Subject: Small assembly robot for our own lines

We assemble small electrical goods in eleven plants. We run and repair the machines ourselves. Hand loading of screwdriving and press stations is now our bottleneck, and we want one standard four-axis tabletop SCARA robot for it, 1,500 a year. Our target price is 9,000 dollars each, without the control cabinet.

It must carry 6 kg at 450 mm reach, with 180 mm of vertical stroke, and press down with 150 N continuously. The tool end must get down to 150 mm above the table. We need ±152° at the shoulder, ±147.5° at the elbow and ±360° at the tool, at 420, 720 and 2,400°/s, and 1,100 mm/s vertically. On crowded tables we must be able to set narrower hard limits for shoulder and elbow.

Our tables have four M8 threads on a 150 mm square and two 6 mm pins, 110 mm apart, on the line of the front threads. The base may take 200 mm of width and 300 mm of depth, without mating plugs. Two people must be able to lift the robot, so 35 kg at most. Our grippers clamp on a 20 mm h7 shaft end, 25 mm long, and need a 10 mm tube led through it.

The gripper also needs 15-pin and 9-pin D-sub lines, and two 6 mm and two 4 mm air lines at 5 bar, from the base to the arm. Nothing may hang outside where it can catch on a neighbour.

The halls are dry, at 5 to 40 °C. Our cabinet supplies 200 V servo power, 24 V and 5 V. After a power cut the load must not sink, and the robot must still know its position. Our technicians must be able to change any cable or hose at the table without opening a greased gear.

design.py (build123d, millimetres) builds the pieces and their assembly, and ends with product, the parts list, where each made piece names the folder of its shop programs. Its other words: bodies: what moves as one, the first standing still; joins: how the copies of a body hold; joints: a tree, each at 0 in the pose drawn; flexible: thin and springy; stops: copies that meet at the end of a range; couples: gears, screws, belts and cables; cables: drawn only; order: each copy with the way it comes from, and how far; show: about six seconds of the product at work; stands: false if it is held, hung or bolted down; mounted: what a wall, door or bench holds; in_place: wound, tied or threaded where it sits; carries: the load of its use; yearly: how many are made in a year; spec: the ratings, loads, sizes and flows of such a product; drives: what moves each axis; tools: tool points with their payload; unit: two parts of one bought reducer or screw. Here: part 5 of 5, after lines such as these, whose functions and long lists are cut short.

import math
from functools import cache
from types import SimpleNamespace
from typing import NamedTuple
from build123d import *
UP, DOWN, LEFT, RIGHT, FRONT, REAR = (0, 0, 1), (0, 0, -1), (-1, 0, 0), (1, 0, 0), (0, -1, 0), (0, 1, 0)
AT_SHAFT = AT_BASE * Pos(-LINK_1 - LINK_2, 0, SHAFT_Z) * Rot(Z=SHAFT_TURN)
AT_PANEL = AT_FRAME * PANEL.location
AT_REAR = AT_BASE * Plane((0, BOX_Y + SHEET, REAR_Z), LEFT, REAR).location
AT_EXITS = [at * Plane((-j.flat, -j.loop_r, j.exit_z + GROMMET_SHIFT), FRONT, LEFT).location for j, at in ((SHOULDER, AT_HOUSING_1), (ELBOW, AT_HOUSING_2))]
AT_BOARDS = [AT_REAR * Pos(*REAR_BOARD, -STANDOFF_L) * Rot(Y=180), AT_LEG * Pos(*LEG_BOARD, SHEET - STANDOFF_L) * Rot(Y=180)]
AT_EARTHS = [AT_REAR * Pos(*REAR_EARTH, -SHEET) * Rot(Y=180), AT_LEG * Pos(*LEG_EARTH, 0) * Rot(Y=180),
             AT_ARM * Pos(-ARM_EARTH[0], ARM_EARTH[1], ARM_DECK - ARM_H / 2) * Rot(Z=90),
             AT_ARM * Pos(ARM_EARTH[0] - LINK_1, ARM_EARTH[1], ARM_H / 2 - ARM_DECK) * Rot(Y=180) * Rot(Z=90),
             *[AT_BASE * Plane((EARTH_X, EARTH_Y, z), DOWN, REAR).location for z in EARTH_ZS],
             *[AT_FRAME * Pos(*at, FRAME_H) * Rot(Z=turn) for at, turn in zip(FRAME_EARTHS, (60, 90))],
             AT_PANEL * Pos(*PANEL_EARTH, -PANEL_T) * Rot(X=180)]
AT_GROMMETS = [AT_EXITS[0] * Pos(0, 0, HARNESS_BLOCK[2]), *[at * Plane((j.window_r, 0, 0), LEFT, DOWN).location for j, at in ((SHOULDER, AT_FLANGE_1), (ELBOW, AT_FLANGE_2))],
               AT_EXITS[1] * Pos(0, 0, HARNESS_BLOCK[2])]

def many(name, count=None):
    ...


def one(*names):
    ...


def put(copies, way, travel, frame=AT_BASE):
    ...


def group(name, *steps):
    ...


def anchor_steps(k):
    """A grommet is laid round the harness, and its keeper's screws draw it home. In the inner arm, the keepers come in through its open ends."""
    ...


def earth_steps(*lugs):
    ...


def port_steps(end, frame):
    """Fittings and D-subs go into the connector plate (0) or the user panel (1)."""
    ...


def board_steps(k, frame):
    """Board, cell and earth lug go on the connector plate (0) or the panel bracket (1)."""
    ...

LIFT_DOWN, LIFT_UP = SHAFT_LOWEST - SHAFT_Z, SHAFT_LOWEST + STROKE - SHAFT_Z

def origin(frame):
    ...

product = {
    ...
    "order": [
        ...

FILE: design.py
        group("outer arm", {"put": ["@Elbow drive"]}, put(["Dowel-3"], DOWN, 15),
              put(["Harness bracket-2"], UP, 20, AT_EXITS[1]), put(many("Elbow harness screw"), UP, 20, AT_EXITS[1]),
              put(one("Spline nut", "Spline nut race"), UP, 80), put(one("Screw nut bracket"), UP, 60), put(many("Spline race screw"), DOWN, 30),
              put(one("Shaft", "Screw nut", "Screw nut race"), UP, 200), put(many("Screw race screw"), UP, 30), put(one("Lift pulley"), UP, 190), put(many("Lift pulley screw"), UP, 30),
              put(["@pinion bearings"], UP, 60), put(many("Pinion housing washer", 2), UP, 60), put(many("Pinion housing screw"), UP, 60),
              put(["@pinion"], DOWN, 45), put(["End washer-3"], UP, 40), put(one("Pinion end screw"), UP, 40),
              # The belts are endless: each is slipped over its pulleys, then tensioned in the slots, the second roll belt before the first
              put(["@roll drive"], UP, 70), put(many("Roll plate washer", 4), UP, 90), put(many("Roll plate screw"), UP, 90), {"put": one("First roll belt"), "in_place": "wound"},
              put(one("Roll pulley"), DOWN, 120), put(many("Roll pulley screw"), DOWN, 20), {"put": one("Second roll belt"), "in_place": "wound"},
              put(one("Stop sleeve"), DOWN, 110), put(many("Sleeve screw"), DOWN, 35),
              put(many("Motor post", 4), UP, 60), put(["@lift drive"], UP, 100), put(many("Lift plate washer", 4), UP, 40), put(many("Lift plate screw"), UP, 40),
              {"put": one("Lift belt"), "in_place": "wound"},
              put(one("Brake", "Brake hub"), UP, 25), put(many("Brake screw"), UP, 25),
              put(["@bracket"], UP, 190), put(many("Bracket screw"), UP, 30),
              put(one("Belt cover"), DOWN, 125), put(many("Cover screw"), DOWN, 30), put(["Stop collar-1"], DOWN, 45),
              put(["Collar screw-1"], REAR, 30, AT_SHAFT)),
        group("rear", {"put": one("Connector plate")}, *board_steps(0, AT_BOARDS[0]), put(one("Power connector", "Signal connector"), REAR, 30), put(many("Connector nut", 2), FRONT, 30),
              *port_steps(0, AT_REAR)),
        group("dome", {"put": one("Dome")}, put(many("Panel insert", 4), UP, 12, AT_PANEL), put(one("Lamp", "Lamp lens"), UP, 30), put(one("Lamp nut"), DOWN, 210)),
        {"put": one("Base")}, put(["Dowel-1"], UP, 25), put(["@Shoulder drive"], UP, 280), put(many("Ring bolt"), UP, 50), put(many("Shoulder stop"), UP, 30),
        put(["Harness bracket-1"], UP, 30, AT_EXITS[0]), put(many("Shoulder harness screw"), UP, 30, AT_EXITS[0]),
        put(["Dowel-2"], UP, 20), group("arm", {"put": one("Inner arm")}, put(one("Shoulder striker"), DOWN, 20), put(many("Elbow stop"), UP, 20)),
        put(["@arm"], UP, 30), put(many("Shoulder arm bolt"), UP, 75), put(["@outer arm"], UP, 120), put(many("Elbow arm bolt"), DOWN, 75),
        # The harness goes in only now, and is changed the same way: lids, connector plate and dome are off, and the gears stay shut.
        # With each joint at mid-travel and its carrier's gap at the service opening, the lines are led one by one, with their contacts
        # crimped on but without shells, from the arm through the flange and the gap, and out through notch and bracket.
        # The carrier is then turned by hand, and its saddle draws in the loop, until the marks on the lines reach the grommets.
        *[step for k in range(len(AT_GROMMETS)) for step in anchor_steps(k)], *earth_steps(*range(2, len(AT_EARTHS) - 1)),
        put(one("Bottom cover"), DOWN, 15), put(many("Bottom screw"), DOWN, 15), put(["@rear"], REAR, 40), put(many("Rear screw"), REAR, 20),
        put(one("Access plate"), FRONT, 30), put(many("Access screw"), FRONT, 30),
        # The user lines are drawn up through the dome's opening, and go into the panel before it is screwed down.
        put(["@dome"], UP, 280), put(many("Dome screw"), UP, 180), put(["@panel"], UP, 35, AT_PANEL), put(many("Panel screw"), UP, 20, AT_PANEL),
        put(["Stop collar-2"], UP, 20), put(["Collar screw-2"], REAR, 30, AT_SHAFT),
        put(["Lid-1"], UP, 15), put(many("Lid screw")[:4], UP, 20), put(["Lid-2"], DOWN, 15), put(many("Lid screw")[4:], DOWN, 20),
        put(["End cap-1"], RIGHT, 15), put(many("Cap screw")[:2], RIGHT, 25), put(["End cap-2"], LEFT, 15), put(many("Cap screw")[2:], LEFT, 25),
        put(many("Table washer", 4), UP, 20), put(many("Table bolt"), UP, 45)],
    "show": [{"move": {"shoulder": 35, "elbow": 55, "lift": LIFT_UP}, "seconds": 1.0}, {"move": {"lift": LIFT_DOWN}, "seconds": 0.6}, {"move": {"lift": LIFT_UP}, "seconds": 0.6},
             {"move": {"shoulder": 175, "elbow": -100, "roll": 360}, "seconds": 1.6}, {"move": {"lift": LIFT_DOWN}, "seconds": 0.6}, {"move": {"lift": 0}, "seconds": 0.6},
             {"move": {"shoulder": 0, "elbow": 0, "roll": 0}, "seconds": 1.4}],
    "stands": False,
    "mounted": one("Base") + many("Table bolt"),
    "carries": [{"on": one("Shaft"), "newtons": 60}],
    "spec": {"grams": 29000, "volts": 200, "watts": 1100, "mates": [["Base-1", "holes 150"]], "loads": [{"on": "Shaft-1", "newtons": 150, "way": UP, "at": origin(AT_SHAFT)}]}}
